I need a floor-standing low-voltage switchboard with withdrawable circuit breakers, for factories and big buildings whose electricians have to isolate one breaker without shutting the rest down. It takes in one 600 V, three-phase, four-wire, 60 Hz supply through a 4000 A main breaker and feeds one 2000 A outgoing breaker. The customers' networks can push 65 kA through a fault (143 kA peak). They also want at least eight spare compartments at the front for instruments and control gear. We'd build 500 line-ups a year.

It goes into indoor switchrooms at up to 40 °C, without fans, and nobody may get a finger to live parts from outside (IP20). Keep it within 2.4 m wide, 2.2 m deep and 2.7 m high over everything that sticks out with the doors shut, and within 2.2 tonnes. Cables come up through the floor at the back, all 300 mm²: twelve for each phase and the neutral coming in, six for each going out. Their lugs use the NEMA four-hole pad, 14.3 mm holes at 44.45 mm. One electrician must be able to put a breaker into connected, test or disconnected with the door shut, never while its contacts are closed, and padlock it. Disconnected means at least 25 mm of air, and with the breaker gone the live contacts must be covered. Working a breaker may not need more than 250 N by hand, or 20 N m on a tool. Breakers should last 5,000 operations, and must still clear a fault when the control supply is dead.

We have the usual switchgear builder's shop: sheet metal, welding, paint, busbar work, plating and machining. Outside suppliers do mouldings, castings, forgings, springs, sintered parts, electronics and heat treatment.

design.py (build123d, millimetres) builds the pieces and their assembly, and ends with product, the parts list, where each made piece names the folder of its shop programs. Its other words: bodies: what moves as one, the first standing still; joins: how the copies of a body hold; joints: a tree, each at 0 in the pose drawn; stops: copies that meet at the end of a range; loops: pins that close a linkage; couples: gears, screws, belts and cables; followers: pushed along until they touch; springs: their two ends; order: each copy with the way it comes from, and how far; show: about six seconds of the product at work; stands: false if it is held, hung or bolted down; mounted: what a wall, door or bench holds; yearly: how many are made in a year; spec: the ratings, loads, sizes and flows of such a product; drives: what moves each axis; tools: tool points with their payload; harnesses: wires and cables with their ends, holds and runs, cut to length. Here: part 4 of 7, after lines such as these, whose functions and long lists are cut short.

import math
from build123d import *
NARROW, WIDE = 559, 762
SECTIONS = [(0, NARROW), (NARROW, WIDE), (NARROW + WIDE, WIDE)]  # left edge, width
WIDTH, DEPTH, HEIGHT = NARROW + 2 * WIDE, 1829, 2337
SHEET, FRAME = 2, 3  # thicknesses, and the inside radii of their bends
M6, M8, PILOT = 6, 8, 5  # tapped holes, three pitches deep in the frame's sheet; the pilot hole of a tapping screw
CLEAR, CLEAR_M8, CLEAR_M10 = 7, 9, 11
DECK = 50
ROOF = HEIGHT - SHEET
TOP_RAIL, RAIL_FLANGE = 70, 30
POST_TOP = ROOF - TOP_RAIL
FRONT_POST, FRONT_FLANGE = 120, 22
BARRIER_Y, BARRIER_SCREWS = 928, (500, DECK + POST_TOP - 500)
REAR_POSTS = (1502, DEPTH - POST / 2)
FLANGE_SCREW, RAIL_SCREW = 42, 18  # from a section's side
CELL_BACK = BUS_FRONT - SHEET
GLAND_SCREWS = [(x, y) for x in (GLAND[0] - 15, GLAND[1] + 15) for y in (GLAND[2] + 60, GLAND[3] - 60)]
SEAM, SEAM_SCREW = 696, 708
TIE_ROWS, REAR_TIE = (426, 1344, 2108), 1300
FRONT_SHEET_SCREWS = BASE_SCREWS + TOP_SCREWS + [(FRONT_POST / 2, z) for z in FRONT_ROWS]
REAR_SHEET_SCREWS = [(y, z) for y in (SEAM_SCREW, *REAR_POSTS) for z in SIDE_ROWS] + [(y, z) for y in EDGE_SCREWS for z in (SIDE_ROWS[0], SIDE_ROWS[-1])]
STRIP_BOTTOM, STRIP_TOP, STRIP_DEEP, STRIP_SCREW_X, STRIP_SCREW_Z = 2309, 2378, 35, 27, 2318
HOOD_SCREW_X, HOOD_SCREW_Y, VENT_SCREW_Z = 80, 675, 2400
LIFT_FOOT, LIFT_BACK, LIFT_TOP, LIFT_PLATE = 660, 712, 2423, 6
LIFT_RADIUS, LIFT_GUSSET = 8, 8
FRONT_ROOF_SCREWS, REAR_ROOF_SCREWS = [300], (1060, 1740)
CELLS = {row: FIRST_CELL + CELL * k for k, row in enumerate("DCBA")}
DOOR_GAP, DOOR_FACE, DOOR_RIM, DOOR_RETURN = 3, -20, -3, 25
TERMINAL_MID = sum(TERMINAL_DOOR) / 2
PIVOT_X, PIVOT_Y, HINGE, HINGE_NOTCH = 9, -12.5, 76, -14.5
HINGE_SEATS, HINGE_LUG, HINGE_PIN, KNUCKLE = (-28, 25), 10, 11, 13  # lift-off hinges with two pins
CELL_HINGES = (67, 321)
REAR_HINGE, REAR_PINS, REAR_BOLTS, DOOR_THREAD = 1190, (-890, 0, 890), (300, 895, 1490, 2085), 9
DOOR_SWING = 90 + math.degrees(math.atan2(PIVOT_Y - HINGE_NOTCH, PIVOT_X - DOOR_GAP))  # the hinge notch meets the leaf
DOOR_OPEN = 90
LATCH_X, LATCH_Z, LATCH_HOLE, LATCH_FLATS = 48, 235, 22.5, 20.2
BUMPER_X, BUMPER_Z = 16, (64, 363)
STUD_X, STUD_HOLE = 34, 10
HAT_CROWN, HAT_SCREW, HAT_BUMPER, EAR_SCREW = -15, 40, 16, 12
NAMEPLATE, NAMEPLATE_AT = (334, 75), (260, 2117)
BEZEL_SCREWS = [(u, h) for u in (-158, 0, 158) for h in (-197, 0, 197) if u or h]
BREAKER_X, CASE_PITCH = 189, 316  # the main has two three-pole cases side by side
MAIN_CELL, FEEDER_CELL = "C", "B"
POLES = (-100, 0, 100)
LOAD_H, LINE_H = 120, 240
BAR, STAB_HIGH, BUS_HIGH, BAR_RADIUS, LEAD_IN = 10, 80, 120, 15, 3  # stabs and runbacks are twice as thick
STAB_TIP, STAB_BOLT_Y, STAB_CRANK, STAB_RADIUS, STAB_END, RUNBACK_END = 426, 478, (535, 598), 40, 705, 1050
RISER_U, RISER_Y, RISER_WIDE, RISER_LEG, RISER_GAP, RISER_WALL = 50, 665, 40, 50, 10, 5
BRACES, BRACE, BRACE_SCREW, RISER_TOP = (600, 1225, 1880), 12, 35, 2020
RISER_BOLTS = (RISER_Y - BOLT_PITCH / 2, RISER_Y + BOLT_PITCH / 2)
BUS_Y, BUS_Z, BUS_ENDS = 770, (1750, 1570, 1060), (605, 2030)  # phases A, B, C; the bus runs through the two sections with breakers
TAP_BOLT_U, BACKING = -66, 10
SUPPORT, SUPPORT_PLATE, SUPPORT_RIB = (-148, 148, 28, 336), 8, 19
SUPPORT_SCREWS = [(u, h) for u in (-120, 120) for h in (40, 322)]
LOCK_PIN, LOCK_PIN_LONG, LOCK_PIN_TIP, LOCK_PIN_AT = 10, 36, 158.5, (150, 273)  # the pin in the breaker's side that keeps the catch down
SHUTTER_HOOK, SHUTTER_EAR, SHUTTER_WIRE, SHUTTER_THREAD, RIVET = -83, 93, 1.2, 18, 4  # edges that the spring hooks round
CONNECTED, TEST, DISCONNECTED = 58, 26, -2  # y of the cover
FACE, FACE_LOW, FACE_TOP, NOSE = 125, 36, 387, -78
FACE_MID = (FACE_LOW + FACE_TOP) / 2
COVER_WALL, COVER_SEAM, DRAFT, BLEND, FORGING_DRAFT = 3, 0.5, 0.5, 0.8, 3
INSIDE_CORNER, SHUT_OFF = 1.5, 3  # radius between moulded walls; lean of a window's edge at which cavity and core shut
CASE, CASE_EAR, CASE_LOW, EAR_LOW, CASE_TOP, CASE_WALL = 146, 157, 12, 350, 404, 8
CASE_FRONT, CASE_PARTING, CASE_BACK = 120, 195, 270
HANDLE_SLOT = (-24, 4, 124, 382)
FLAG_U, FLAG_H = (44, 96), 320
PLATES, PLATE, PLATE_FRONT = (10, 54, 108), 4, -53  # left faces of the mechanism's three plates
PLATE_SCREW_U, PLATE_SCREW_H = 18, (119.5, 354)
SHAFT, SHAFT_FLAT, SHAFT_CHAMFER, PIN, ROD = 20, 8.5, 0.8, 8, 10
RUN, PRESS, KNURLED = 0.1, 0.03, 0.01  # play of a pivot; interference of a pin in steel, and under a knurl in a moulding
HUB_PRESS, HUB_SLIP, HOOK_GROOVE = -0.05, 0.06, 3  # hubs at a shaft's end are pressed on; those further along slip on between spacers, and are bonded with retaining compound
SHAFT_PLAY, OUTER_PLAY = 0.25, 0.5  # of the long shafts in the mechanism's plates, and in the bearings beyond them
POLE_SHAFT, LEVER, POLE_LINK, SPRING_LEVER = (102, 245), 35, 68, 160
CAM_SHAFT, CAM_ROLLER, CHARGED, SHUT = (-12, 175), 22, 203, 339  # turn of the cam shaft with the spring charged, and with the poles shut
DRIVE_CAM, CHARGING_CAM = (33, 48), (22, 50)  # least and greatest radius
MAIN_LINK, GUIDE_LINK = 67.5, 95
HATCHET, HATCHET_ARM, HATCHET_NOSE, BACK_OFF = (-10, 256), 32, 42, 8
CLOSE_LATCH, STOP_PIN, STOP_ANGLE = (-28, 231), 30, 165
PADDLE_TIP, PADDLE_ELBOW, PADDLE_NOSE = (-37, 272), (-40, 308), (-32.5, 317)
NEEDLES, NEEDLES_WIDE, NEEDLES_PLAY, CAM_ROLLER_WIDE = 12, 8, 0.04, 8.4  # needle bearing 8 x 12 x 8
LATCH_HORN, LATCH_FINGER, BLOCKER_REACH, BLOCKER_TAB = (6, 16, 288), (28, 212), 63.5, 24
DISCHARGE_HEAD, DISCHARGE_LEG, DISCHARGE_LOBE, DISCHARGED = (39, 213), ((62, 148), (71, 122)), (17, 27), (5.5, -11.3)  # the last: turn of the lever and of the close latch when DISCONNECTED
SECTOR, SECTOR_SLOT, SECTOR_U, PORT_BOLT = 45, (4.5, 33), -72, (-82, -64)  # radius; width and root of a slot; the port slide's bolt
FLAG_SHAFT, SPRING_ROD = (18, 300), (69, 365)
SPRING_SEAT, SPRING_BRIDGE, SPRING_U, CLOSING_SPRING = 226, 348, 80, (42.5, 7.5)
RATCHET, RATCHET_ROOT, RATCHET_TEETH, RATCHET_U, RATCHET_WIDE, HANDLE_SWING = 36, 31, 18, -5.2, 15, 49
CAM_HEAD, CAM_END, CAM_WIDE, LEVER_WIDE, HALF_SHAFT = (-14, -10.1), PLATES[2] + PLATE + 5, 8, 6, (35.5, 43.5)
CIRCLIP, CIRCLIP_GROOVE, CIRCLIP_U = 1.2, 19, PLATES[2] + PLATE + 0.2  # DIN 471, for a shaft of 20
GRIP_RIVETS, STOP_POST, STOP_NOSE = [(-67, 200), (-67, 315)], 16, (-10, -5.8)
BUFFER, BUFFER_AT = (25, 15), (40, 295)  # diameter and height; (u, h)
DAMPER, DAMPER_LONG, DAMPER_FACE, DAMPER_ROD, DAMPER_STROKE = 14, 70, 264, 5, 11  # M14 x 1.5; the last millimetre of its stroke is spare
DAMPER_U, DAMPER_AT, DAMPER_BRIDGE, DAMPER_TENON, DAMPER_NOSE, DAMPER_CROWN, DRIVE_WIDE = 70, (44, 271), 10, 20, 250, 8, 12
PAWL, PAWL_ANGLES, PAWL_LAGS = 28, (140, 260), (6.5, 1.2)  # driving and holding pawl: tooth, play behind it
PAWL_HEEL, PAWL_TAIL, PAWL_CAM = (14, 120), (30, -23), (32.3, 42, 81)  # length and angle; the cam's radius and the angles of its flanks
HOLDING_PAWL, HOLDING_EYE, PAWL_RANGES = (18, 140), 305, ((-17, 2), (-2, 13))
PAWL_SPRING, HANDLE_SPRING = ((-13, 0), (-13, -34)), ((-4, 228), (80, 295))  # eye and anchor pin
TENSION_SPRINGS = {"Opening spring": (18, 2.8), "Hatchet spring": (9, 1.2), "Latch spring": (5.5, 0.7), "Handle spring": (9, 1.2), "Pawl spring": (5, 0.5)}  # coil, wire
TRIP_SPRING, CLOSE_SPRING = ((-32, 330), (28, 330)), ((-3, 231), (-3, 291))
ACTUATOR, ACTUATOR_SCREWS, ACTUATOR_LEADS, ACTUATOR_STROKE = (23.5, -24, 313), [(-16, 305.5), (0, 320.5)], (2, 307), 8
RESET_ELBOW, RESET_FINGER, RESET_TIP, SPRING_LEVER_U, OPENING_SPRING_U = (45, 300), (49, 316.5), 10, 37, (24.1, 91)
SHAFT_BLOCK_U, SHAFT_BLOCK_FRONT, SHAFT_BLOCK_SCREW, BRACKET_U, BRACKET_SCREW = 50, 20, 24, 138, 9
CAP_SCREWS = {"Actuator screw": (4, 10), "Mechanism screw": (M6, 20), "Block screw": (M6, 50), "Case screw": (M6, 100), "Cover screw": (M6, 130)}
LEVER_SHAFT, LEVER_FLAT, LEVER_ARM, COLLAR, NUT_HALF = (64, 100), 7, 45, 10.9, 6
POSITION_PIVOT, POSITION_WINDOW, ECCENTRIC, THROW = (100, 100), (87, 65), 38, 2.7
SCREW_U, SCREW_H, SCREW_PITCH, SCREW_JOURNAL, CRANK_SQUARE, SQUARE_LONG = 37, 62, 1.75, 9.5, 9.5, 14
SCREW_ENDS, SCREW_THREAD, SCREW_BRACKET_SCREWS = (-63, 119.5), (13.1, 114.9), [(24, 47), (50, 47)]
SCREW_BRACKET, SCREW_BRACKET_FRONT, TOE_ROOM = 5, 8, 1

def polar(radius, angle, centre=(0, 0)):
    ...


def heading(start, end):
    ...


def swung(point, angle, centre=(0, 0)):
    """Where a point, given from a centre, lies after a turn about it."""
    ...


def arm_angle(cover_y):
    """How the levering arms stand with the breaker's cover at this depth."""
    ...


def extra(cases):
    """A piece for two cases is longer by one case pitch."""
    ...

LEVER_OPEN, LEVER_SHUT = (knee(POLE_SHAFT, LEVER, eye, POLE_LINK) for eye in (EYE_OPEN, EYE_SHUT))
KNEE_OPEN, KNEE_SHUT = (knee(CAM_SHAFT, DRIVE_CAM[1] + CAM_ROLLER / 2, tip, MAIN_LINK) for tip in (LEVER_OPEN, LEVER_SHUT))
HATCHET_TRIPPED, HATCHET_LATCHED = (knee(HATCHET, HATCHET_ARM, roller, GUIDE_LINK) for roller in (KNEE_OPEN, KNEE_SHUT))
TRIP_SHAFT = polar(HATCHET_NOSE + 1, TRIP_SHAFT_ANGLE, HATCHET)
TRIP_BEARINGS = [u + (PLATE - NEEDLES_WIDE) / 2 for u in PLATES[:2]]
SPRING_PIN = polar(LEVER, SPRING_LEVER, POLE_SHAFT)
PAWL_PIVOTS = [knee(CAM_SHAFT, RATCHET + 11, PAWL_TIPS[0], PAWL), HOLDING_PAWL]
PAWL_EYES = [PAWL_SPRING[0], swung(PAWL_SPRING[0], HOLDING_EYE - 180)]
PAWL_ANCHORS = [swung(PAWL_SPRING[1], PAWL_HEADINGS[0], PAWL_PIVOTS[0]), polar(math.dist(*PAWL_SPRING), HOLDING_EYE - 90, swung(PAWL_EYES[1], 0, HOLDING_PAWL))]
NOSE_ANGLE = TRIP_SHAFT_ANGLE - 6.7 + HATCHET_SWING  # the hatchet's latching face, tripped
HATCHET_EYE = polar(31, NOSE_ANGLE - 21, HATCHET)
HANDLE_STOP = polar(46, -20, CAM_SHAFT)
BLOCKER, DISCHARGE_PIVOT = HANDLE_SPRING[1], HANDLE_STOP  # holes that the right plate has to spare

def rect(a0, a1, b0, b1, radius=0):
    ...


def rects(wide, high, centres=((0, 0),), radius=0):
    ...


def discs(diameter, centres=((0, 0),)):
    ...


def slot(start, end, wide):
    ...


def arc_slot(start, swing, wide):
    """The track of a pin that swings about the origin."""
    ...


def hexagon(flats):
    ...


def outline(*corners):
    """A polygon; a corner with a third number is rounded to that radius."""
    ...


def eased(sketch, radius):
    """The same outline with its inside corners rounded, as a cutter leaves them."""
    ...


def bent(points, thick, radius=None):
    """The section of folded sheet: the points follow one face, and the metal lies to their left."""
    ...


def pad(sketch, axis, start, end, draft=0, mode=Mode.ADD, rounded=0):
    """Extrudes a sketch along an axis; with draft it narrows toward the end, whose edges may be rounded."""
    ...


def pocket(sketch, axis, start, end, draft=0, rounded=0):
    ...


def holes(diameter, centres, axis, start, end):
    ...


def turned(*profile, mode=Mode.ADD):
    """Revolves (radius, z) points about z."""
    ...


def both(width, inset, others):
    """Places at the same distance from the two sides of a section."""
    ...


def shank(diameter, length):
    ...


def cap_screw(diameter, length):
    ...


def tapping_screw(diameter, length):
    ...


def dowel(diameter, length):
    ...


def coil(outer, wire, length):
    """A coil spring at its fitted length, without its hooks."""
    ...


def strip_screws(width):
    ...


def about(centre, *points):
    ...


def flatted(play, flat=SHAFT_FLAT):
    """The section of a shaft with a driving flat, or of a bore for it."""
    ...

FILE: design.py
def make_circlip():
    eyes = [(12, side * 3.2) for side in (-1, 1)]
    with BuildPart() as part:
        pad(discs(23.2, [(-0.5, 0)]) + discs(4.4, eyes), "z", 0, CIRCLIP)
        pocket(discs(CIRCLIP_GROOVE) + rect(0, SHAFT, -1.2, 1.2) + discs(2, eyes), "z", 0, CIRCLIP)
    return part.part


def make_cam_bush():
    with BuildPart() as part:
        pad(discs(24) - discs(SHAFT + RUN), "z", 0, PLATE)
    return part.part


def flank(start, end, first, last, lead):
    """A harmonic rise from one radius to another between two angles; with a lead under 1 it is steep at first and gentle at the end."""
    Spline(*[polar(first + (last - first) * (1 - math.cos(math.pi * (k / 18) ** lead)) / 2, start + (end - start) * k / 18) for k in range(19)])


def dwell(start, end, radius):
    ThreePointArc(*(polar(radius, angle) for angle in (start, (start + end) / 2, end)))


def make_drive_cam():
    """Lifts the toggle while the spring still pushes hard, and holds it up while the spring is charged again."""
    (low, high), rest = DRIVE_CAM, round(heading(CAM_SHAFT, KNEE_SHUT))
    crest, cliff = rest + 360 - SHUT, rest - CHARGED - 2
    with BuildPart() as part:
        with BuildSketch() as profile:
            with BuildLine():
                dwell(crest, cliff, high)
                Line(polar(high, cliff), polar(low, cliff))
                dwell(cliff, cliff - 14, low)
                flank(cliff - 14, crest - 360, low, high, 0.65)
            make_face()
            fillet(profile.vertices().sort_by_distance((*polar(low, cliff), 0))[0], 6.5)
        pad(profile.sketch - flatted(HUB_SLIP), "z", 0, CAM_WIDE)
    return part.part

def make_charging_cam():
    """Its crest passes the plunger just before the close latch stops the shaft."""
    (low, high), crest = CHARGING_CAM, 90 - CHARGED + 16
    with BuildPart() as part:
        with BuildSketch() as profile:
            with BuildLine():
                dwell(92, 80, low)
                flank(80, crest, low, high, 0.65)
                flank(crest, 92 - 360, high, low, 1.1)
            make_face()
        pad(profile.sketch - flatted(HUB_SLIP), "z", 0, CAM_WIDE)
    return part.part


def make_cam_roller():
    with BuildPart() as part:
        pad(discs(CAM_ROLLER) - discs(NEEDLES - PRESS), "z", 0, CAM_ROLLER_WIDE)
    return part.part


def make_needle_bearing():
    with BuildPart() as part:
        pad(discs(NEEDLES) - discs(PIN + NEEDLES_PLAY), "z", 0, NEEDLES_WIDE)
    return part.part


def make_stop_arm():
    pin = polar(STOP_PIN, STOP_ANGLE - CHARGED)
    with BuildPart() as part:
        pad(discs(32) + slot((0, 0), pin, 18), "z", 0, LEVER_WIDE)
        pocket(flatted(HUB_SLIP) + discs(PIN - PRESS, [pin]), "z", 0, LEVER_WIDE)
    return part.part


def make_ratchet_wheel():
    """It has no teeth where the driving pawl sweeps once the spring is charged, so that the handle can't strain the close latch."""
    corners = []
    for angle in range(0, 360, 360 // RATCHET_TEETH):
        idle = (angle + CHARGED - PAWL_ANGLES[0]) % 360 < HANDLE_SWING - PAWL_LAGS[0]
        corners += [polar(RATCHET_ROOT, angle)] + [polar(RATCHET, angle)] * (not idle)
    with BuildPart() as part:
        pad(outline(*corners), "z", 0, RATCHET_WIDE)
        pocket(flatted(HUB_SLIP), "z", 0, RATCHET_WIDE)
    return part.part


def make_pawl():
    """With the handle at rest a pin presses its heel, and holds it off the teeth."""
    eye = PAWL_EYES[0]
    with BuildPart() as part:
        pad(eased(discs(15) + outline((0, 0), (0, -7), (PAWL - 2, -4.5), (PAWL, 0)) + slot((0, 0), eye, 8) + slot((0, 0), polar(*PAWL_HEEL), PIN), 3.5), "z", 0, LEVER_WIDE)
        pocket(discs(PIN + RUN) + discs(3, [eye]), "z", 0, LEVER_WIDE)
    return part.part


def make_holding_pawl():
    """A hook under the ratchet wheel, which its load draws in. The pawl cam lifts it by its tail."""
    face, throat, back = PAWL_ANGLES[1] - PAWL_LAGS[1], RATCHET + 3, RATCHET + 13
    corners = [(throat, 24, 20), (throat, 0, 2), (RATCHET_ROOT, 0), (RATCHET + 2, -16, 3), (back, -8, 8), (back + 1, 24, 30), (back + 3, 45)]
    hook = about(HOLDING_PAWL, *[(*polar(radius, face + angle, CAM_SHAFT), *rounded) for radius, angle, *rounded in corners])
    with BuildPart() as part:
        pad(discs(16) + outline((-3, 4), *hook) + slot((0, 0), PAWL_EYES[1], 8) + slot((0, 0), polar(*PAWL_TAIL), 10), "z", 0, LEVER_WIDE)
        pocket(discs(PIN + RUN) + discs(3, PAWL_EYES[1:]), "z", 0, LEVER_WIDE)
    return part.part


def make_headed_pin():
    """z = 0 is the face of the plate that it is pressed into."""
    with BuildPart() as part:
        turned((0, -PLATE), (PIN / 2 - 0.4, -PLATE), (PIN / 2, 0.4 - PLATE), (PIN / 2, 6.4), (6, 6.4), (6, 7.8), (0, 7.8))
    return part.part


def make_stop_post():
    """Ends the handle's swing both ways; its spigot is welded into the left plate."""
    (tip, shoulder), seat, spigot = STOP_NOSE, PLATES[0], (PIN - RUN) / 2
    with BuildPart() as part:
        turned((0, tip), (PIN / 2, tip), (PIN / 2, shoulder), (STOP_POST / 2, shoulder), (STOP_POST / 2, seat), (spigot, seat), (spigot, seat + PLATE), (0, seat + PLATE))
    return part.part


def make_handle_arm():
    eye, pivot, anchor, pin = about(CAM_SHAFT, HANDLE_SPRING[0], PAWL_PIVOTS[0], PAWL_ANCHORS[0], HANDLE_STOP)
    with BuildPart() as part:
        pad(outline((-61, -30, 4), (10, -58, 6), (46, -42, 20), (60, -8, 6), (4, 40, 6), (2, 52), (-16, 64, 8), (-19, 84, 8), (-46, 94, 10), (-48, 155, 3), (-61, 155, 3)), "z", 0, PLATE)
        pad(slot((-2, 45), eye, 8), "z", 0, PLATE)
        pocket(arc_slot(pin, -HANDLE_SWING, PIN + RUN) + discs(SHAFT + RUN) + discs(PIN - PRESS, [pivot, anchor]) + discs(3, [eye]), "z", 0, PLATE)
        holes(RIVET + RUN, about(CAM_SHAFT, *GRIP_RIVETS), "z", 0, PLATE)
    return part.part


def make_handle_grip():
    left, right, low, top = HANDLE_SLOT
    face, back = NOSE + 1, NOSE + 17
    with BuildPart() as part:
        pad(rect(left + 1, right - 1, low + 4, top - 1.5, 2), "y", back, face, 1, rounded=1.5)
        pocket(rect(-10.12, -5.88, 140, 331, 1), "y", back, face + 3, DRAFT, BLEND)  # for the arm
        pocket(outline((left + 4, low + 7, 2), (right - 3.5, low + 7, 2), (right - 3.5, 331, 2), (-3.5, 331, 2), (-3.5, 137.5, 2), (-12.5, 137.5, 2), (-12.5, 331, 2), (left + 4, 331, 2)), "y", back, face + 3, DRAFT, INSIDE_CORNER)
        pocket(rect(left + 4, right - 4, 334, top - 5, 2), "y", back, face + 3, 1, INSIDE_CORNER)
        holes(RIVET + RUN, GRIP_RIVETS, "x", left, right)
        for side, seat in ((left, -12.5), (right, -3.5)):
            holes(2 * RIVET, GRIP_RIVETS, "x", side, seat)
    return part.part


def make_plunger_plate():
    seat, lift = SPRING_SEAT - CAM_SHAFT[1], CHARGING_CAM[1] - CHARGING_CAM[0]
    with BuildPart() as part:
        pad(rect(-17, 17, -lift - 18, seat, 2) + rect(-10, 10, 0, SPRING_BRIDGE - CAM_SHAFT[1] + 7, 2), "z", 0, PLATE)
        pocket(slot((0, 0), (0, -lift), SHAFT + 0.2), "z", 0, PLATE)
        holes(PIN - PRESS, [(0, CHARGING_CAM[0] + CAM_ROLLER / 2)], "z", 0, PLATE)
    return part.part


def plunger_way():
    return rects(17, 20.2)


def make_spring_seat():
    with BuildPart() as part:
        pad(discs(CLOSING_SPRING[0]) - plunger_way(), "z", 0, PLATE)
    return part.part


def make_spring_bridge():
    left, right = PLATES[1] - SPRING_U, PLATES[2] + PLATE - SPRING_U
    with BuildPart() as part:
        pad(rect(left + PLATE, right - PLATE, -21, 21) + rect(left, right, -15, 15) - plunger_way(), "z", 0, LEVER_WIDE)
    return part.part


def make_charge_flag():
    """Rides on the spring's seat, behind its window."""
    front, low = NOSE + 4.5 - CAM_SHAFT[0], FLAG_H - 27 - SPRING_SEAT - PLATE
    with BuildPart() as part:
        pad(discs(CLOSING_SPRING[0]), "z", 0, 1.5)
        pad(bent([(front, low + 36), (front, 0), (-10, 0)], 1.5), "x", -16, -5)
        pad(rect(-16, 34, low, low + 36), "y", front, front + 1.5)
        pocket(plunger_way(), "z", 0, 1.5)
    return part.part


def make_closing_spring():
    """1100 N as fitted and 3580 N charged: 65 J, against 22 J that six poles and the opening springs take. It is of chrome-silicon valve-spring wire, shot-peened. Its ends are ground and it is pre-set"""
    return coil(*CLOSING_SPRING, SPRING_BRIDGE - SPRING_SEAT - PLATE - 1.5)


def make_close_latch():
    """Its hook holds the cam shaft's stop pin when the spring is charged. The blocker drops behind its horn; the discharge lever pushes its finger."""
    (front, back, top), (_, level) = LATCH_HORN, CLOSE_LATCH
    tip, eye, pin, root, finger, foot, crown = about(CLOSE_LATCH, PADDLE_TIP, CLOSE_SPRING[0], polar(STOP_PIN, STOP_ANGLE, CAM_SHAFT), (back - 4, level), LATCH_FINGER, (front, level), (back, top))
    toe = math.hypot(*pin) + PIN / 2
    hook = Rot(0, 0, heading((0, 0), pin)) * outline((0, 5), (0, -8), (30, -14, 6), (toe + 7, -14, 4), (toe + 7, -2), (toe, 2.5), (toe, -5.5, 3.5), (30, -5.5, 6))
    with BuildPart() as part:
        pad(eased(discs(18) + slot((0, 0), tip, 10) + slot((0, 0), root, 8) + hook, 3.5), "z", 0, LEVER_WIDE)
        pad(slot(root, finger, 10) + rect(foot[0], crown[0], 0, crown[1]), "z", 0, LEVER_WIDE)
        pocket(discs(PIN + RUN) + discs(3, [eye]), "z", 0, LEVER_WIDE)
    return part.part


def make_close_blocker():
    """A pawl that the right pole's link lifts by its tab while the poles are open. Once they are shut it drops, and the spring can't be let go again."""
    ((nose, level),) = about(BLOCKER, (LEVER_OPEN[0] - 9, LEVER_OPEN[1] - LEVER_WIDE / 2))
    elbow = level + 28
    with BuildPart() as part:
        pad(discs(18) + slot((0, 0), (nose - 4, elbow), 8) + (outline((0, 7), (-70, 19), (-70, 3), (0, -7)) & discs(2 * BLOCKER_REACH)), "z", 0, LEVER_WIDE)
        pad(bent([(elbow, LEVER_WIDE), (level, LEVER_WIDE), (level, -BLOCKER_TAB)], LEVER_WIDE), "x", nose - 8, nose)
        pocket(discs(PIN + RUN), "z", 0, LEVER_WIDE)
    return part.part


def make_discharge_lever():
    """Its leg lies on the discharge cam, and its head works the close latch."""
    head, elbow, foot = about(DISCHARGE_PIVOT, DISCHARGE_HEAD, *DISCHARGE_LEG)
    with BuildPart() as part:
        pad(discs(18) + slot((0, 0), head, 10) + slot((0, 0), elbow, 10) + slot(elbow, foot, 10), "z", 0, LEVER_WIDE)
        pocket(discs(PIN + RUN), "z", 0, LEVER_WIDE)
    return part.part


def link(length, wide, thick, bore):
    with BuildPart() as part:
        pad(slot((0, 0), (length, 0), wide), "z", 0, thick)
        holes(bore, [(0, 0), (length, 0)], "z", 0, thick)
    return part.part


def make_main_link():
    return link(MAIN_LINK, 17, 3, PIN - PRESS)


def make_guide_link():
    return link(GUIDE_LINK, 16, 4, PIN + RUN)


def make_pole_link():
    return link(POLE_LINK, 18, 8, PIN + RUN)


def make_hatchet():
    """Anchors the toggle for as long as its nose, which lies along x, bears on the trip shaft. The nose is backed off, to push the shaft aside as it resets."""
    pin, eye = (swung(point, -NOSE_ANGLE) for point in about(HATCHET, HATCHET_TRIPPED, HATCHET_EYE))
    nose = rect(0, 50, -10, 0) & discs(2 * math.hypot(HATCHET_NOSE, BACK_OFF), [(0, BACK_OFF)])
    with BuildPart() as part:
        pad(eased(discs(22) + nose + slot((0, 0), pin, 16) + discs(8, [eye]), 3.5), "z", 0, LEVER_WIDE)
        pocket(discs(ROD - PRESS) + discs(PIN - PRESS, [pin]) + discs(3, [eye]), "z", 0, LEVER_WIDE)
    return part.part


def cross_shaft(first, last, journal, long):
    """Spans from the left plate to the middle one; it is knurled where levers are pressed on."""
    left, right = first + long + RUN, last - long - RUN
    turned((0, first), (journal / 2, first), (journal / 2, left), (ROD / 2, left), (ROD / 2, right), (journal / 2, right), (journal / 2, last), (0, last))


def make_cross_shaft():
    with BuildPart() as part:
        cross_shaft(PLATES[0], PLATES[1] + PLATE, PIN - RUN, PLATE)
    return part.part


def make_trip_shaft():
    """Its ground journals run in needles. The hatchet bears on it with 760 N; it lets go after 13 degrees, for 0.85 N m."""
    with BuildPart() as part:
        cross_shaft(TRIP_BEARINGS[0], TRIP_BEARINGS[1] + NEEDLES_WIDE, PIN, NEEDLES_WIDE)
        pocket(rect(-ROD, 0, -ROD, ROD), "z", *HALF_SHAFT)
    return part.part


def make_trip_paddle():
    """It is bowed, so that the actuator meets only its nose, 26 from the shaft: 33 N of the actuator's 50 trip the breaker."""
    tip, *arm = about(TRIP_SHAFT, PADDLE_TIP, TRIP_SHAFT, PADDLE_ELBOW, PADDLE_NOSE, TRIP_SPRING[0])
    with BuildPart() as part:
        pad(discs(19) + slot((0, 0), tip, 10) + [slot(a, b, 8) for a, b in zip(arm, arm[1:])], "z", 0, LEVER_WIDE)
        pocket(discs(ROD - PRESS) + discs(3, arm[-1:]), "z", 0, LEVER_WIDE)
    return part.part


def make_trip_actuator():
    """y = 0 is its front face; a magnet holds the sprung plunger in until the trip unit's pulse."""
    with BuildPart() as part:
        pad(rects(19, 22, radius=1), "y", 0, 32)
        holes(10.1, [(0, 0)], "y", 0, 24)
        pocket(rects(3.1, 8.1), "y", 24, 32)
        holes(4, about(ACTUATOR[1:], *ACTUATOR_SCREWS), "x", -9.5, -1.5)  # M4
        pad(discs(6, about(ACTUATOR[1:], ACTUATOR_LEADS)), "x", -9.5, -14.5)  # bush for its leads
    return part.part


def make_trip_plunger():
    """As the poles open, the spring lever's finger pulls it back onto the magnet by its hook."""
    hook, reach = RESET_FINGER[0] + RESET_TIP / 2 + RUN - ACTUATOR[1], SPRING_LEVER_U + LEVER_WIDE - ACTUATOR[0]
    with BuildPart() as part:
        pad(discs(10), "y", -2, 24)
        pad(discs(13), "y", -4.3, -2)
        pad(bent([(1.5, 24), (1.5, hook), (reach, hook)], 3), "z", -4, 4)
    return part.part


def make_contact_flag():
    """Its fork follows the pole shaft's spring pin, so it shows the true state."""
    (pin,) = about(FLAG_SHAFT, SPRING_PIN)
    way, reach, front = heading((0, 0), pin), math.hypot(*pin), NOSE + 4.5 - FLAG_SHAFT[0]
    with BuildPart() as part:
        pad(slot((0, 0), polar(reach + 15, way), 14) + outline((0, -4), (0, 6), (front + 1, 19), (front + 1, 9)), "z", 0, 2)
        for hub, face in ((2, 27), (-6, -12)):
            pad(discs(16), "z", 0, hub, 1)
            pad(rect(front, front + 2, -7, 29), "z", 0, face, DRAFT)
        pocket(discs(ROD - PRESS) + slot(polar(reach - 1, way), polar(reach + 30, way), PIN + 0.2), "z", -6, 2)
    return part.part


def pole_shaft(cases):
    with BuildPart() as part:
        pad(discs(SHAFT), "z", POLES[0] - 18, POLES[2] + 16 + extra(cases))
        pocket(discs(6 - PRESS), "z", POLES[0] - 18, POLES[0] - 6)  # drives the auxiliary switch
    return part.part


def make_pole_shaft_single():
    return pole_shaft(1)


def make_pole_shaft_double():
    return pole_shaft(2)


def pole_lever(*fingers):
    with BuildPart() as part:
        pad(discs(30) + [slot((0, 0), (LEVER, 0), 18), *fingers], "z", 0, LEVER_WIDE)
        pocket(discs(SHAFT + RUN) + discs(PIN - PRESS, [(LEVER, 0)]), "z", 0, LEVER_WIDE)
    return part.part


def make_pole_lever():
    return pole_lever()


def make_spring_lever():
    """Takes an opening spring; its finger resets the trip actuator, and its heel comes to rest on the buffer."""
    elbow, tip = (swung(point, -SPRING_LEVER) for point in about(POLE_SHAFT, RESET_ELBOW, RESET_FINGER))
    ((face, top),) = about(POLE_SHAFT, (CASE_FRONT - BUFFER[1], BUFFER_AT[1] + 11))
    heel = Rot(0, 0, -SPRING_LEVER) * outline((face, 0), (face, top, 2), (face - 12, top, 6), (face - 34, 10))
    return pole_lever(slot((LEVER, 0), elbow, RESET_TIP), slot(elbow, tip, RESET_TIP), heel)


def make_opening_buffer():
    with BuildPart() as part:
        pad(discs(BUFFER[0]), "z", 0, BUFFER[1], rounded=1)
        shank(M6, 12)
    return part.part


def make_drive_lever():
    with BuildPart() as part:
        pad(eased(discs(27) + slot((0, 0), (LEVER, 0), 18), 6.5), "z", 0, DRIVE_WIDE)
        pocket(discs(SHAFT + RUN) + discs(PIN + RUN, [(LEVER, 0)]), "z", 0, DRIVE_WIDE)
    return part.part


def make_damper_lever():
    """Takes the second opening spring. Over the last quarter of the opening its crown drives the damper in, which takes the 20 J of the springs."""
    pin, nose = about(POLE_SHAFT, SPRING_PIN, (DAMPER_AT[0], DAMPER_NOSE))
    with BuildPart() as part:
        pad(discs(32) + outline((0, -14), (0, 16), (pin[0] - 8, pin[1] + 11, 8), (nose[0] + 10, nose[1]), nose, polar(DAMPER_CROWN, -100, nose)) + discs(2 * DAMPER_CROWN, [nose]), "z", 0, DRIVE_WIDE)
        pocket(discs(SHAFT + RUN) + discs(PIN - PRESS, [pin]), "z", 0, DRIVE_WIDE)
    return part.part


def make_damper_bridge():
    left, right, half = PLATES[1] - DAMPER_U, PLATES[2] + PLATE - DAMPER_U, DAMPER_TENON / 2
    with BuildPart() as part:
        pad(rect(left + PLATE, right - PLATE, -half - 3, half + 3) + rect(left, right, -half, half), "z", 0, DAMPER_BRIDGE)
        holes(DAMPER, [(0, 0)], "z", 0, DAMPER_BRIDGE)
    return part.part


def make_damper():
    seat = DAMPER_AT[1] + DAMPER_BRIDGE / 2
    with BuildPart() as part:
        pad(discs(DAMPER), "z", DAMPER_FACE, DAMPER_FACE + DAMPER_LONG)
        pad(hexagon(17), "z", seat, seat + 5)  # lock nut
        pocket(discs(DAMPER_ROD + RUN), "z", DAMPER_FACE, DAMPER_FACE + 31)
    return part.part


def make_damper_rod():
    button = DAMPER_NOSE + DAMPER_CROWN
    with BuildPart() as part:
        pad(discs(12), "z", button, DAMPER_FACE - 1)
        pad(discs(DAMPER_ROD), "z", button, DAMPER_FACE + 30)
    return part.part


def make_shaft_block():
    deep, high = CASE_FRONT - POLE_SHAFT[0], SHAFT_BLOCK_SCREW + 8
    with BuildPart() as part:
        pad(rect(-SHAFT_BLOCK_FRONT, deep, -high, high, 2) - slot((0, 0), (deep, 0), SHAFT + OUTER_PLAY), "z", -6, 6)
        holes(CLEAR, [(-SHAFT_BLOCK_SCREW, 0), (SHAFT_BLOCK_SCREW, 0)], "x", -SHAFT_BLOCK_FRONT, deep)
    return part.part


def tension_spring(name, ends, anchor=PIN):
    """Its hooks reach from the rim of its eye or pin to the rim of its anchor."""
    outer, wire = TENSION_SPRINGS[name]
    return coil(outer, wire, math.dist(*ends) - PIN / 2 - anchor / 2 - wire)


def make_opening_spring():
    """The two hold the poles open with 210 N, and pull with 550 N when they are shut."""
    return tension_spring("Opening spring", (SPRING_PIN, SPRING_ROD), ROD)


def make_hatchet_spring():
    return tension_spring("Hatchet spring", (HATCHET_EYE, SPRING_ROD), ROD)


def make_latch_spring():
    return tension_spring("Latch spring", TRIP_SPRING)


def make_handle_spring():
    return tension_spring("Handle spring", HANDLE_SPRING)


def make_pawl_spring():
    return tension_spring("Pawl spring", PAWL_SPRING)


# ======== Breaker: racking gear


def levering_shaft(cases):
    """Its ends are chamfered, to find the hubs and bearings."""
    first, last = -CASE - 7, CASE + 7 + extra(cases)
    with BuildPart() as part:
        pad(discs(SHAFT), "z", first, last)
        chamfer(part.edges().filter_by(GeomType.CIRCLE), SHAFT_CHAMFER)
        pocket(rect(LEVER_FLAT, SHAFT, -SHAFT, SHAFT), "z", first, last)
    return part.part


def make_levering_shaft_single():
    return levering_shaft(1)


def make_levering_shaft_double():
    return levering_shaft(2)


def make_levering_arm():
    with BuildPart() as part:
        pad(discs(34) + slot((0, 0), (LEVER_ARM, 0), 23), "z", 0, LEVER_WIDE)
        pocket(flatted(HUB_PRESS, LEVER_FLAT) + discs(12 - PRESS, [(LEVER_ARM, 0)]), "z", 0, LEVER_WIDE)
    return part.part


def make_levering_fork():
    """Its hub is an eccentric, for the position flag."""
    with BuildPart() as part:
        pad(discs(ECCENTRIC, [(0, -THROW)]) + rect(-56, 0, -13, 13, 2), "z", 0, LEVER_WIDE)
        pocket(flatted(HUB_SLIP, LEVER_FLAT) + slot((SCREW_H - LEVER_SHAFT[1] + 1, 0), (-60, 0), PIN + RUN), "z", 0, LEVER_WIDE)
    return part.part


def make_discharge_cam():
    """Its lobe lets the closing spring go as the breaker reaches DISCONNECTED, while the open port still holds it tripped."""
    with BuildPart() as part:
        pad(discs(36) + discs(12.5, [polar(*DISCHARGE_LOBE)]) - flatted(HUB_SLIP, LEVER_FLAT), "z", 0, LEVER_WIDE)
    return part.part


def make_pawl_cam():
    """Lifts the holding pawl before the discharge cam lets the closing spring go, and keeps it off: the spring runs right down, and can't be charged while DISCONNECTED."""
    radius, first, last = PAWL_CAM
    lobe = discs(2 * radius) & outline((0, 0), polar(2 * radius, first), polar(2 * radius, last))
    with BuildPart() as part:
        pad(discs(30) + lobe, "z", 0, LEVER_WIDE)
        fillet(part.edges().filter_by(Axis.Z).sort_by_distance((0, 0, 0))[-2:], 4)
        pocket(flatted(HUB_SLIP, LEVER_FLAT), "z", 0, LEVER_WIDE)
    return part.part


def make_position_sector():
    """The port slide's bolt passes it only in the three positions. Between them the port can't be shut, and so the breaker stays tripped."""
    (wide, root), angles = SECTOR_SLOT, [180 - arm_angle(cover_y) for cover_y in (CONNECTED, TEST, DISCONNECTED)]
    fan = outline((0, 0), *(polar(2 * SECTOR, angle) for angle in (angles[0] - 14, angles[1], angles[2] + 14)))
    with BuildPart() as part:
        pad(discs(34) + (discs(2 * SECTOR) & fan), "z", 0, LEVER_WIDE)
        pocket(flatted(HUB_SLIP, LEVER_FLAT) + [slot(polar(root, angle), polar(SECTOR, angle), wide) for angle in angles], "z", 0, LEVER_WIDE)
    return part.part


def make_position_flag():
    """It lies on the fork's hub; its tip shows in the low window when DISCONNECTED, the middle one in TEST and the top one when CONNECTED."""
    wide, (face, level) = 8, about(POSITION_PIVOT, (NOSE, POSITION_WINDOW[1]))[0]
    bridge, tip = (ECCENTRIC + wide) / 2, POSITION_WINDOW[0] + 12 - PLATES[1]
    spine = [(0, 0), (-10, bridge), (-55, bridge), (face + 55, level)]
    with BuildPart() as part:
        pad(discs(20) + [slot(a, b, wide) for a, b in zip(spine, spine[1:])], "z", 0, LEVER_WIDE)
        pad(bent([(face + 7, tip), (face + 36, 0), (face + 55, 0)], LEVER_WIDE, 9), "y", level - wide / 2, level + wide / 2)
        pocket(discs(PIN + RUN), "z", 0, LEVER_WIDE)
    return part.part


def make_shaft_bracket():
    deep = CASE_FRONT - LEVER_SHAFT[0]
    with BuildPart() as part:
        pad(bent([(PLATE_SCREW_U + 10, deep), (0, deep), (0, -18)], PLATE), "z", -18, 18)
        holes(SHAFT + OUTER_PLAY, [(0, 0)], "x", 0, PLATE)
        holes(CLEAR, [(PLATE_SCREW_U, -BRACKET_SCREW), (PLATE_SCREW_U, BRACKET_SCREW)], "y", deep - PLATE, deep)
    return part.part


def make_screw_bracket():
    front, low, top = SCREW_BRACKET_FRONT, SCREW_H - 35, SCREW_H + 14
    with BuildPart() as part:
        pad(bent([(front, top), (front, low), (CASE_FRONT, low), (CASE_FRONT, top)], SCREW_BRACKET, 8), "x", PLATES[0], 2 * SCREW_U - PLATES[0])
        holes(12 + 2 * RUN, [(SCREW_U, SCREW_H)], "y", front, front + SCREW_BRACKET)
        holes(SCREW_JOURNAL + 2 * RUN, [(SCREW_U, SCREW_H)], "y", CASE_FRONT - SCREW_BRACKET, CASE_FRONT)
        holes(CLEAR, SCREW_BRACKET_SCREWS, "y", front, CASE_FRONT)
    return part.part


def make_racking_screw():
    # M12, with a 9.5 square for the crank
    (front, back), end, journal = SCREW_ENDS, SCREW_THREAD[1], SCREW_JOURNAL / 2
    with BuildPart() as part:
        turned((0, front), (6, front), (6, end - 0.8), (5.2, end), (journal, end), (journal, back - 1), (journal - 0.4, back), (0, back))
        pocket(discs(14) - rects(CRANK_SQUARE, CRANK_SQUARE), "z", front, front + SQUARE_LONG)
    return part.part


def make_racking_nut():
    with BuildPart() as part:
        pad(rects(19.6, 20), "z", -NUT_HALF, NUT_HALF)
        pad(discs(PIN), "x", -16, 16)
        pocket(discs(12), "z", -NUT_HALF, NUT_HALF)  # M12
    return part.part


def make_thrust_collar():
    """Takes the screw's thrust and ends the nut's travel; it is screwed on with thread locker."""
    with BuildPart() as part:
        pad(discs(19) - discs(12), "z", 0, COLLAR)  # M12
    return part.part


def make_pin_10():
    return dowel(PIN, 10)


def make_pin_14():
    return dowel(PIN, 14)


def make_pin_16():
    return dowel(PIN, 16)


def make_pin_20():
    return dowel(PIN, 20)


def make_carrier_pin():
    return dowel(PIN, 22)


def make_shutter_pin():
    return dowel(PIN, 24)


def make_port_knob():
    return dowel(PIN, 14)


def anchor_pin(length):
    """z = 0 is the groove for a spring's hook."""
    with BuildPart() as part:
        add(Pos(0, 0, HOOK_GROOVE - length) * dowel(PIN, length))
        pocket(discs(PIN + 1) - discs(PIN - 1.6), "z", -1.6, 1.6)
    return part.part


def make_anchor_pin_10():
    return anchor_pin(10)


def make_anchor_pin_24():
    return anchor_pin(24)


def make_arm_pin():
    return dowel(12, 12)


def make_lock_pin():
    return dowel(LOCK_PIN, LOCK_PIN_LONG)


def make_contact_pin():
    return dowel(12, 60)


def make_finger_pin():
    return dowel(PIN, 60)


def make_terminal_screw():
    with BuildPart() as part:
        add(Pos(0, 0, 2) * cap_screw(8, 25))
        pad(discs(18), "z", 0, 2)
    return part.part


def make_mechanism_screw():
    return cap_screw(*CAP_SCREWS["Mechanism screw"])


def make_actuator_screw():
    return cap_screw(*CAP_SCREWS["Actuator screw"])


def make_block_screw():
    return cap_screw(*CAP_SCREWS["Block screw"])


def make_case_screw():
    return cap_screw(*CAP_SCREWS["Case screw"])


def make_cover_screw():
    return cap_screw(*CAP_SCREWS["Cover screw"])


def make_plastic_screw():
    return tapping_screw(4.8, 13)


# ======== Where each copy stands, what holds it, how it moves and when it goes in

RIGHT, LEFT, REAR, FRONT, UP, DOWN = (1, 0, 0), (-1, 0, 0), (0, 1, 0), (0, -1, 0), (0, 0, 1), (0, 0, -1)
SIZE, CASES = {NARROW: "narrow", WIDE: "wide"}, {1: "single", 2: "double"}
places, bodies, order = {}, {"frame": []}, []
joins, joints, stops, loops, couples, followers, springs, drives, harnesses = [], [], [], [], [], [], [], [], []
benches = [order]


def latest(piece, back=0):
    return f"{piece}-{len(places[piece]) - back}"


def fit(piece, place, body=None):
    """Adds a copy, and gives its name."""
    places.setdefault(piece, []).append(place)
    if body:
        bodies.setdefault(body, []).append(latest(piece))
    return latest(piece)


def step(names, way=None, travel=30, **more):
    benches[-1].append({"put": names, **({"from": way, "travel": travel} if way else {}), **more})


def put_all(piece, spots, way=None, travel=30, body=None, **more):
    names = [fit(piece, place, body) for place in spots]
    step(names, way, travel, **more)
    return names


def put(piece, place, way=None, travel=30, body=None, **more):
    return put_all(piece, [place], way, travel, body, **more)[0]


def facing(point, way):
    """A place whose z points along way, with x level."""
    return Location(Plane(point, x_dir=REAR if way[0] else RIGHT, z_dir=way))


def screws(piece, origin, points, way, travel=20, body=None):
    return put_all(piece, [origin * facing(point, way) for point in points], way, travel, body)


def begin_group():
    benches.append([])


def end_group(name, way=None, travel=30, **more):
    steps = benches.pop()
    order.append({"group": name, "steps": steps})
    step(["@" + name], way, travel, **more)


def join(kind, first, *others):
    joins.extend([first, other, kind] for other in others)


def spot(origin, point=(0, 0, 0)):
    return tuple((origin * Pos(*point)).position)


def joint(name, kind, on, at, axis, span=None, **more):
    """A joint has the name of the body that it moves."""
    joints.append({"name": name, "type": kind, "on": on, "moves": name, "at": at, "axis": axis, **({"range": span} if span else {}), **more})


def stop(name, at, first, second):
    stops.append({"joint": name, "at": at, "between": [first, second]})


def wire_end(on, by, origin, point, out, pitch=0, along=RIGHT):
    return {"on": on, "by": by, "at": spot(origin, point), "out": out, **({"row": along, "pitch": pitch} if pitch else {})}


def tie(on, origin, point, along):
    return {"tie": on, "at": spot(origin, point), "along": along}


def harness(name, after, ends, holds, runs, wires):
    harnesses.append({"name": name, "after": after, "ends": ends, "holds": holds, "runs": runs, "wires": wires})


def copies(piece, shape):
    return [place * shape for place in places[piece]]


def build_frame(number, left, width, back):
    """One section's weldment; gives the hinge leaves for each of its doors."""
    here, size = Pos(left, 0, 0), SIZE[width]
    behind = here * Pos(width, DEPTH, 0) * Rot(0, 0, 180)

    def pair(y):
        return [here * Pos(0, y, 0), here * Pos(width, y, 0) * Rot(0, 0, 180)]

    def turned_over(y, z):
        return [here * Pos(0, y, z), here * Pos(width, y, z) * Rot(0, 180, 0)]

    begin_group()
    deck = put(f"Base {size}", here)
    front_posts = put_all("Front post", pair(FRONT_POST / 2), UP)
    bus_posts = [put("Bus post left", here, UP), put("Bus post right", here * Pos(width, 0, 0), UP)]
    barrier_posts = put_all("Barrier post", turned_over(BARRIER_Y, (DECK + POST_TOP) / 2), UP)
    cable_posts, end_posts = (put_all("Rear post", pair(y), UP) for y in REAR_POSTS)
    join("weld", deck, *front_posts, *bus_posts, *barrier_posts, *cable_posts, *end_posts)
    join("weld", put("Latch keeper", here * Pos(width, 0, 0), LEFT), front_posts[1])
    wall = put(f"Cell back {back}", here * Pos(0, CELL_BACK, 0), UP, HEIGHT)
    join("weld", wall, *bus_posts)
    sides = put_all("Side barrier", [here * Pos(x, 0, 0) for x in (2 * FRAME, width - 2 * FRAME - SHEET)], UP, HEIGHT)
    for side, post in zip(sides, front_posts):
        join("weld", side, post, wall)
    floors, breaker_cell = {}, {"main": MAIN_CELL, "feeder": FEEDER_CELL}.get(back)
    for cell in "CBA":
        level, bearers = here * Pos(0, 0, CELLS[cell]), [wall, *sides]
        if cell == breaker_cell:
            bearers.append(put("Floor beam", level, UP, HEIGHT))
            join("weld", bearers[-1], *front_posts)
        floors[cell] = put(f"Cell floor {size}", level, UP, HEIGHT)
        join("weld", floors[cell], *bearers)
    if breaker_cell:
        join("weld", put("Terminal hanger", here * Pos(BREAKER_X, 0, CELLS[breaker_cell] + SHEET), DOWN), floors[chr(ord(breaker_cell) - 1)])
    join("weld", put("Wireway", here * Pos(width, 0, 0), UP, HEIGHT), sides[1])
    for z in CELLS.values():
        join("weld", put(f"Cross bar {size}", here * Pos(0, 0, z), FRONT), *front_posts)
    join("weld", put(f"Front header {size}", here, UP), *front_posts)
    front_rails, rear_rails = (put_all(piece, turned_over(0, ROOF - TOP_RAIL / 2), UP, 200) for piece in ("Front top rail", "Rear top rail"))
    for side in (0, 1):
        join("weld", front_rails[side], front_posts[side], bus_posts[side])
        join("weld", rear_rails[side], bus_posts[side], barrier_posts[side], cable_posts[side], end_posts[side])
    join("weld", put(f"Rear header {size}", behind, UP, 100), *rear_rails)
    gussets = put_all("Lifting gusset", [here * Pos(x, 0, 0) for x in (FRAME, width - FRAME - LIFT_GUSSET)], UP, 220)
    for gusset, post in zip(gussets, bus_posts):
        join("weld", gusset, post)
    join("weld", put(f"Lifting angle {size}", here, UP, 100), *gussets)
    leaves = {"rear": put_all("Rear hinge frame leaf", [behind * Pos(PIVOT_X, PIVOT_Y, REAR_HINGE)], REAR)}
    join("weld", end_posts[1], *leaves["rear"])
    for cell, z in CELLS.items():
        for door, heights in (("cell ", CELL_HINGES), ("terminal ", [TERMINAL_MID])):
            leaves[door + cell] = put_all("Hinge frame leaf", [here * Pos(PIVOT_X, PIVOT_Y, z + h) for h in heights], FRONT)
            join("weld", front_posts[0], *leaves[door + cell])
    end_group(f"frame {number}", RIGHT if left else None)
    if left:
        for ties in ([(FRONT_POST / 2, z) for z in TIE_ROWS], [(REAR_POSTS[0], REAR_TIE)]):
            screws("Tie bolt", here, [(FRAME, y, z) for y, z in ties], RIGHT, 60)
            screws("Tie nut", here, [(-FRAME, y, z) for y, z in ties], LEFT, 60)
    return leaves

def build_roof(number, left, width):
    here, size = Pos(left, 0, 0), SIZE[width]
    put(f"Front roof {size}", here, UP, 100)
    screws("Frame screw", here, [(x, y, HEIGHT) for x, y in both(width, RAIL_SCREW, FRONT_ROOF_SCREWS)], UP)
    screws("Frame screw", here, [(x, CELL_BACK, z) for x, z in both(width, RAIL_SCREW, [VENT_SCREW_Z])], FRONT)
    put(f"Front hood {size}", here, UP, 100)
    screws("Frame screw", here, [(x, y, HEIGHT + LIFT_PLATE) for x, y in both(width, HOOD_SCREW_X, [HOOD_SCREW_Y])], UP)
    begin_group()
    stack = put(f"Vent stack {size}", here)
    join("weld", stack, put(f"Vent cap {size}", here, UP), put(f"Rear roof {size}", here * Pos(0, 0, ROOF), DOWN))
    end_group(f"rear roof {number}", UP, 100)
    screws("Frame screw", here, [(x, y, HEIGHT) for x, y in both(width, RAIL_SCREW, REAR_ROOF_SCREWS)], UP)
    if width == WIDE:
        put("Gland plate", here * Pos(0, 0, DECK), REAR, 900)
        screws("Frame screw", here, [(x, y, DECK + FRAME) for x, y in GLAND_SCREWS], UP)


def build_skin():
    put("Top strip short", Pos(0, 0, 0), UP, 80)
    put("Top strip long", Pos(NARROW, 0, 0), UP, 80)
    screws("Large frame screw", Pos(0, -SHEET, STRIP_SCREW_Z), [(left + x, 0, 0) for left, width in SECTIONS for x in strip_screws(width)], FRONT)
    for side, x, way in (("right", WIDTH, RIGHT), ("left", 0, LEFT)):
        here, out = Pos(x, 0, 0), way[0] * SHEET
        put("Front end sheet", here * Pos(min(out, 0), 0, 0), way)
        put(f"Rear end sheet {side}", here, way)
        screws("Frame screw", here, [(2 * out if y == SEAM_SCREW else out, y, z) for y, z in FRONT_SHEET_SCREWS + REAR_SHEET_SCREWS], way)
        screws("End bolt", here, [(out, FRONT_POST / 2, z) for z in TIE_ROWS], way, 25)
        screws("Tie nut", here, [(-FRAME * way[0], FRONT_POST / 2, z) for z in TIE_ROWS], (-way[0], 0, 0))


def hang_door(name, piece, shut, hinges, leaves, inward, angle=0, after=None, leaf="Hinge door leaf"):
    """Starts a door's group with its pan and hinges; gives its place, its name, and its way onto the pins."""
    pivot = shut * Pos(PIVOT_X, PIVOT_Y, 0)
    place = pivot * Rot(0, 0, -angle) * Pos(-PIVOT_X, -PIVOT_Y, 0)
    begin_group()
    door = put(piece, place, body=name)
    join("weld", door, *put_all(leaf, [place * Pos(PIVOT_X, PIVOT_Y, z) for z in hinges], inward, body=name))
    joint(name, "hinge", "frame", spot(pivot, (0, 0, hinges[0])), DOWN, [-angle, DOOR_SWING - angle], lifts_off=True, **({"after": after} if after else {}))
    stop(name, DOOR_SWING - angle, door, leaves[0])
    lowered = {"path": [spot(Rot(*shut.orientation), move) for move in ((0, 0, HINGE_PIN + 0.5), (-3, 0, 0), (0, -100, 0))]}
    if not angle:
        lowered["turn"] = {"at": spot(pivot), "axis": DOWN, "angle": 90}
    return place, door, lowered


def fit_latch(name, body, place, inward, turn=0):
    """Gives the place of the cam, which goes on once the door hangs."""
    outward = tuple(-v for v in inward)
    housing, knob = fit("Latch housing", place, body), fit("Latch knob", place * Rot(0, 0, turn), name)
    step([housing, knob], outward)
    put("Latch nut", place * Pos(0, 0, -SHEET) * Rot(180, 0, 0), inward, body=body)
    joint(name, "hinge", body, spot(place), outward, [-turn, 90 - turn], holds_by=[housing, knob])
    return place * Rot(0, 0, turn)


def build_doors(number, left, width, leaves):
    size = SIZE[width]
    for cell, z in CELLS.items():
        tag, shut = f"{number}{cell}", Pos(left, 0, z)
        is_open, has_breaker = tag == "2" + MAIN_CELL, tag in ("2" + MAIN_CELL, "3" + FEEDER_CELL)
        angle = DOOR_OPEN if is_open else 0
        inward = (*polar(1, 90 - angle), 0)
        outward = tuple(-v for v in inward)
        neighbours = {"door 2C": -DOOR_OPEN, "terminal door 2C": -DOOR_OPEN} if tag == "1C" else {}

        name = f"door {tag}"
        place, door, lowered = hang_door(name, "Breaker door" if has_breaker else f"Cell door {size}", shut, CELL_HINGES, leaves["cell " + cell], inward, angle, None if is_open else {**neighbours, f"latch {tag}": 90})
        flange = put("Door angle", place * Pos(width, 0, 0), inward, body=name)
        join("weld", door, flange)
        cam = fit_latch(f"latch {tag}", name, place * facing((width - LATCH_X, DOOR_FACE, LATCH_Z), FRONT), inward, 90 * is_open)
        join("snap", flange, *put_all("Bumper", [place * facing((width - BUMPER_X, DOOR_RIM, h), REAR) for h in BUMPER_Z], inward, body=name))
        if has_breaker:
            centre = place * facing((BREAKER_X, DOOR_FACE, SHEET + FACE_MID), FRONT)
            put("Bezel", centre, outward, body=name)
            put_all("Bezel screw", [centre * facing((u, h, -SHEET), DOWN) for u, h in BEZEL_SCREWS], inward, body=name)
        if tag == "1A":
            join("glue", door, put("Nameplate", facing((NAMEPLATE_AT[0], DOOR_FACE, NAMEPLATE_AT[1]), FRONT), FRONT, body=name))
        end_group(name, **lowered)
        way_in = {"way": inward} if is_open else {"path": [(0, 45, 0), (-15, 0, 0), (0, 0, TERMINAL_MID - LATCH_Z), (-40, 0, 0), (0, -130, 0)]}
        put("Latch cam", cam, body=f"latch {tag}", **way_in)

        name, stud = f"terminal door {tag}", f"stud {tag}"
        if is_open:
            here = shut * Pos(width - STUD_X, 0, TERMINAL_MID)
            bracket = put("Bumper bracket", here, FRONT)
            screws("Sheet screw", here, [(x, y, up * h) for x, y, h in ((0, -SHEET, HAT_SCREW), (2 * STUD_X - width, 0, HAT_SCREW), (2 * STUD_X - width, 0, EAR_SCREW)) for up in (-1, 1)], FRONT)
            join("snap", bracket, *screws("Bumper", here, [(0, HAT_CROWN, -HAT_BUMPER), (0, HAT_CROWN, HAT_BUMPER)], FRONT))
        place, door, lowered = hang_door(name, f"Terminal door {size}", shut, [TERMINAL_MID], leaves["terminal " + cell], inward, angle, None if is_open else {**neighbours, stud: 90})
        end_group(name, **lowered)
        head, turn = place * facing((width - STUD_X, DOOR_FACE, TERMINAL_MID), FRONT), 90 * is_open
        unit = [fit("Stud ferrule", head, name), fit("Door stud", head * Rot(0, 0, turn), stud)]
        step(unit, outward, **({} if is_open else {"turn": {"at": spot(head), "axis": outward, "angle": 90}}))
        join("snap", door, unit[0])
        joint(stud, "hinge", name, spot(head), outward, [-turn, 90 - turn], holds_by=unit)


def build_rear_door(number, left, width, leaves):
    name, undone = f"rear door {number}", 360 * (DOOR_THREAD - DOOR_FACE + 1)
    bolts = {f"{name} bolt {k}": z for k, z in enumerate(REAR_BOLTS, 1)}
    place, _, lowered = hang_door(name, f"Rear door {SIZE[width]}", Pos(left + width, DEPTH, 0) * Rot(0, 0, 180), [REAR_HINGE], leaves["rear"], FRONT, after=dict.fromkeys(bolts, undone), leaf="Rear hinge door leaf")
    end_group(name, **lowered)
    step([fit("Door bolt", place * facing((width - RAIL_SCREW, 0, z), FRONT), bolt) for bolt, z in bolts.items()], REAR)
    for bolt, z in bolts.items():
        joint(bolt, "screw", "frame", spot(place, (width - RAIL_SCREW, 0, z)), REAR, [0, undone], pitch=1, comes_out=True)


def build_risers(name, left, cell, cases):
    """A section's stab supports, risers, stabs, taps and runbacks; gives the places of the taps' feet."""
    here, floor = Pos(left, 0, 0), CELLS[cell] + SHEET
    origins = [here * Pos(BREAKER_X + k * CASE_PITCH, 0, floor) for k in range(cases)]
    poles = [(left + BREAKER_X + k * CASE_PITCH + u, z) for k in range(cases) for u, z in zip(POLES, BUS_Z)]
    face = -RISER_WIDE / 2
    for origin in origins:
        put("Stab support", origin, FRONT, 550)
        screws("Sheet screw", origin, [(u, CELL_BACK - SUPPORT_PLATE, h) for u, h in SUPPORT_SCREWS], FRONT)
    begin_group()
    put("Riser foot", here * Pos(0, 0, BRACES[0]))
    for turn in (0, 180):
        put_all("Riser channel", [Pos(x + RISER_U, RISER_Y, 0) * Rot(0, 0, turn) for x, _ in poles], UP)
    for z in BRACES[1:]:
        put("Riser brace", here * Pos(0, 0, z), UP, RISER_TOP - z + 60)
    for k, (x, tap_z) in enumerate(poles, 1):
        riser, stab_z = Pos(x + RISER_U, 0, 0), floor + LINE_H
        for z in sorted((stab_z, tap_z)):
            put("Backing plate", riser * facing((face + RISER_WALL, RISER_Y, z), RIGHT), UP, RISER_TOP - z + 30)
        put("Bus tap", riser * Pos(0, 0, tap_z), REAR, 120)
        screws("Riser bolt", riser, [(face - BAR, y, tap_z) for y in RISER_BOLTS], LEFT, 25.5)
        begin_group()
        put("Stab bar", Pos(x, 0, stab_z))
        screws("Joint bolt", riser, [(face - 2 * BAR, y, stab_z) for y in RISER_BOLTS], LEFT, 36)
        end_group(f"{name} stab {k}", path=[(-16, 0, 0), (0, -300, 0)])
    end_group(f"{name} risers", REAR, 1450)
    put_all("Runback bar", [Pos(x, 0, floor + LOAD_H) for x, _ in poles], REAR, 1450)
    screws("Stab bolt", Pos(0, STAB_BOLT_Y, floor), [(x - BAR, 0, LOAD_H) for x, _ in poles], LEFT, 40)
    return [(x + RISER_U + TAP_BOLT_U, z) for x, z in poles]
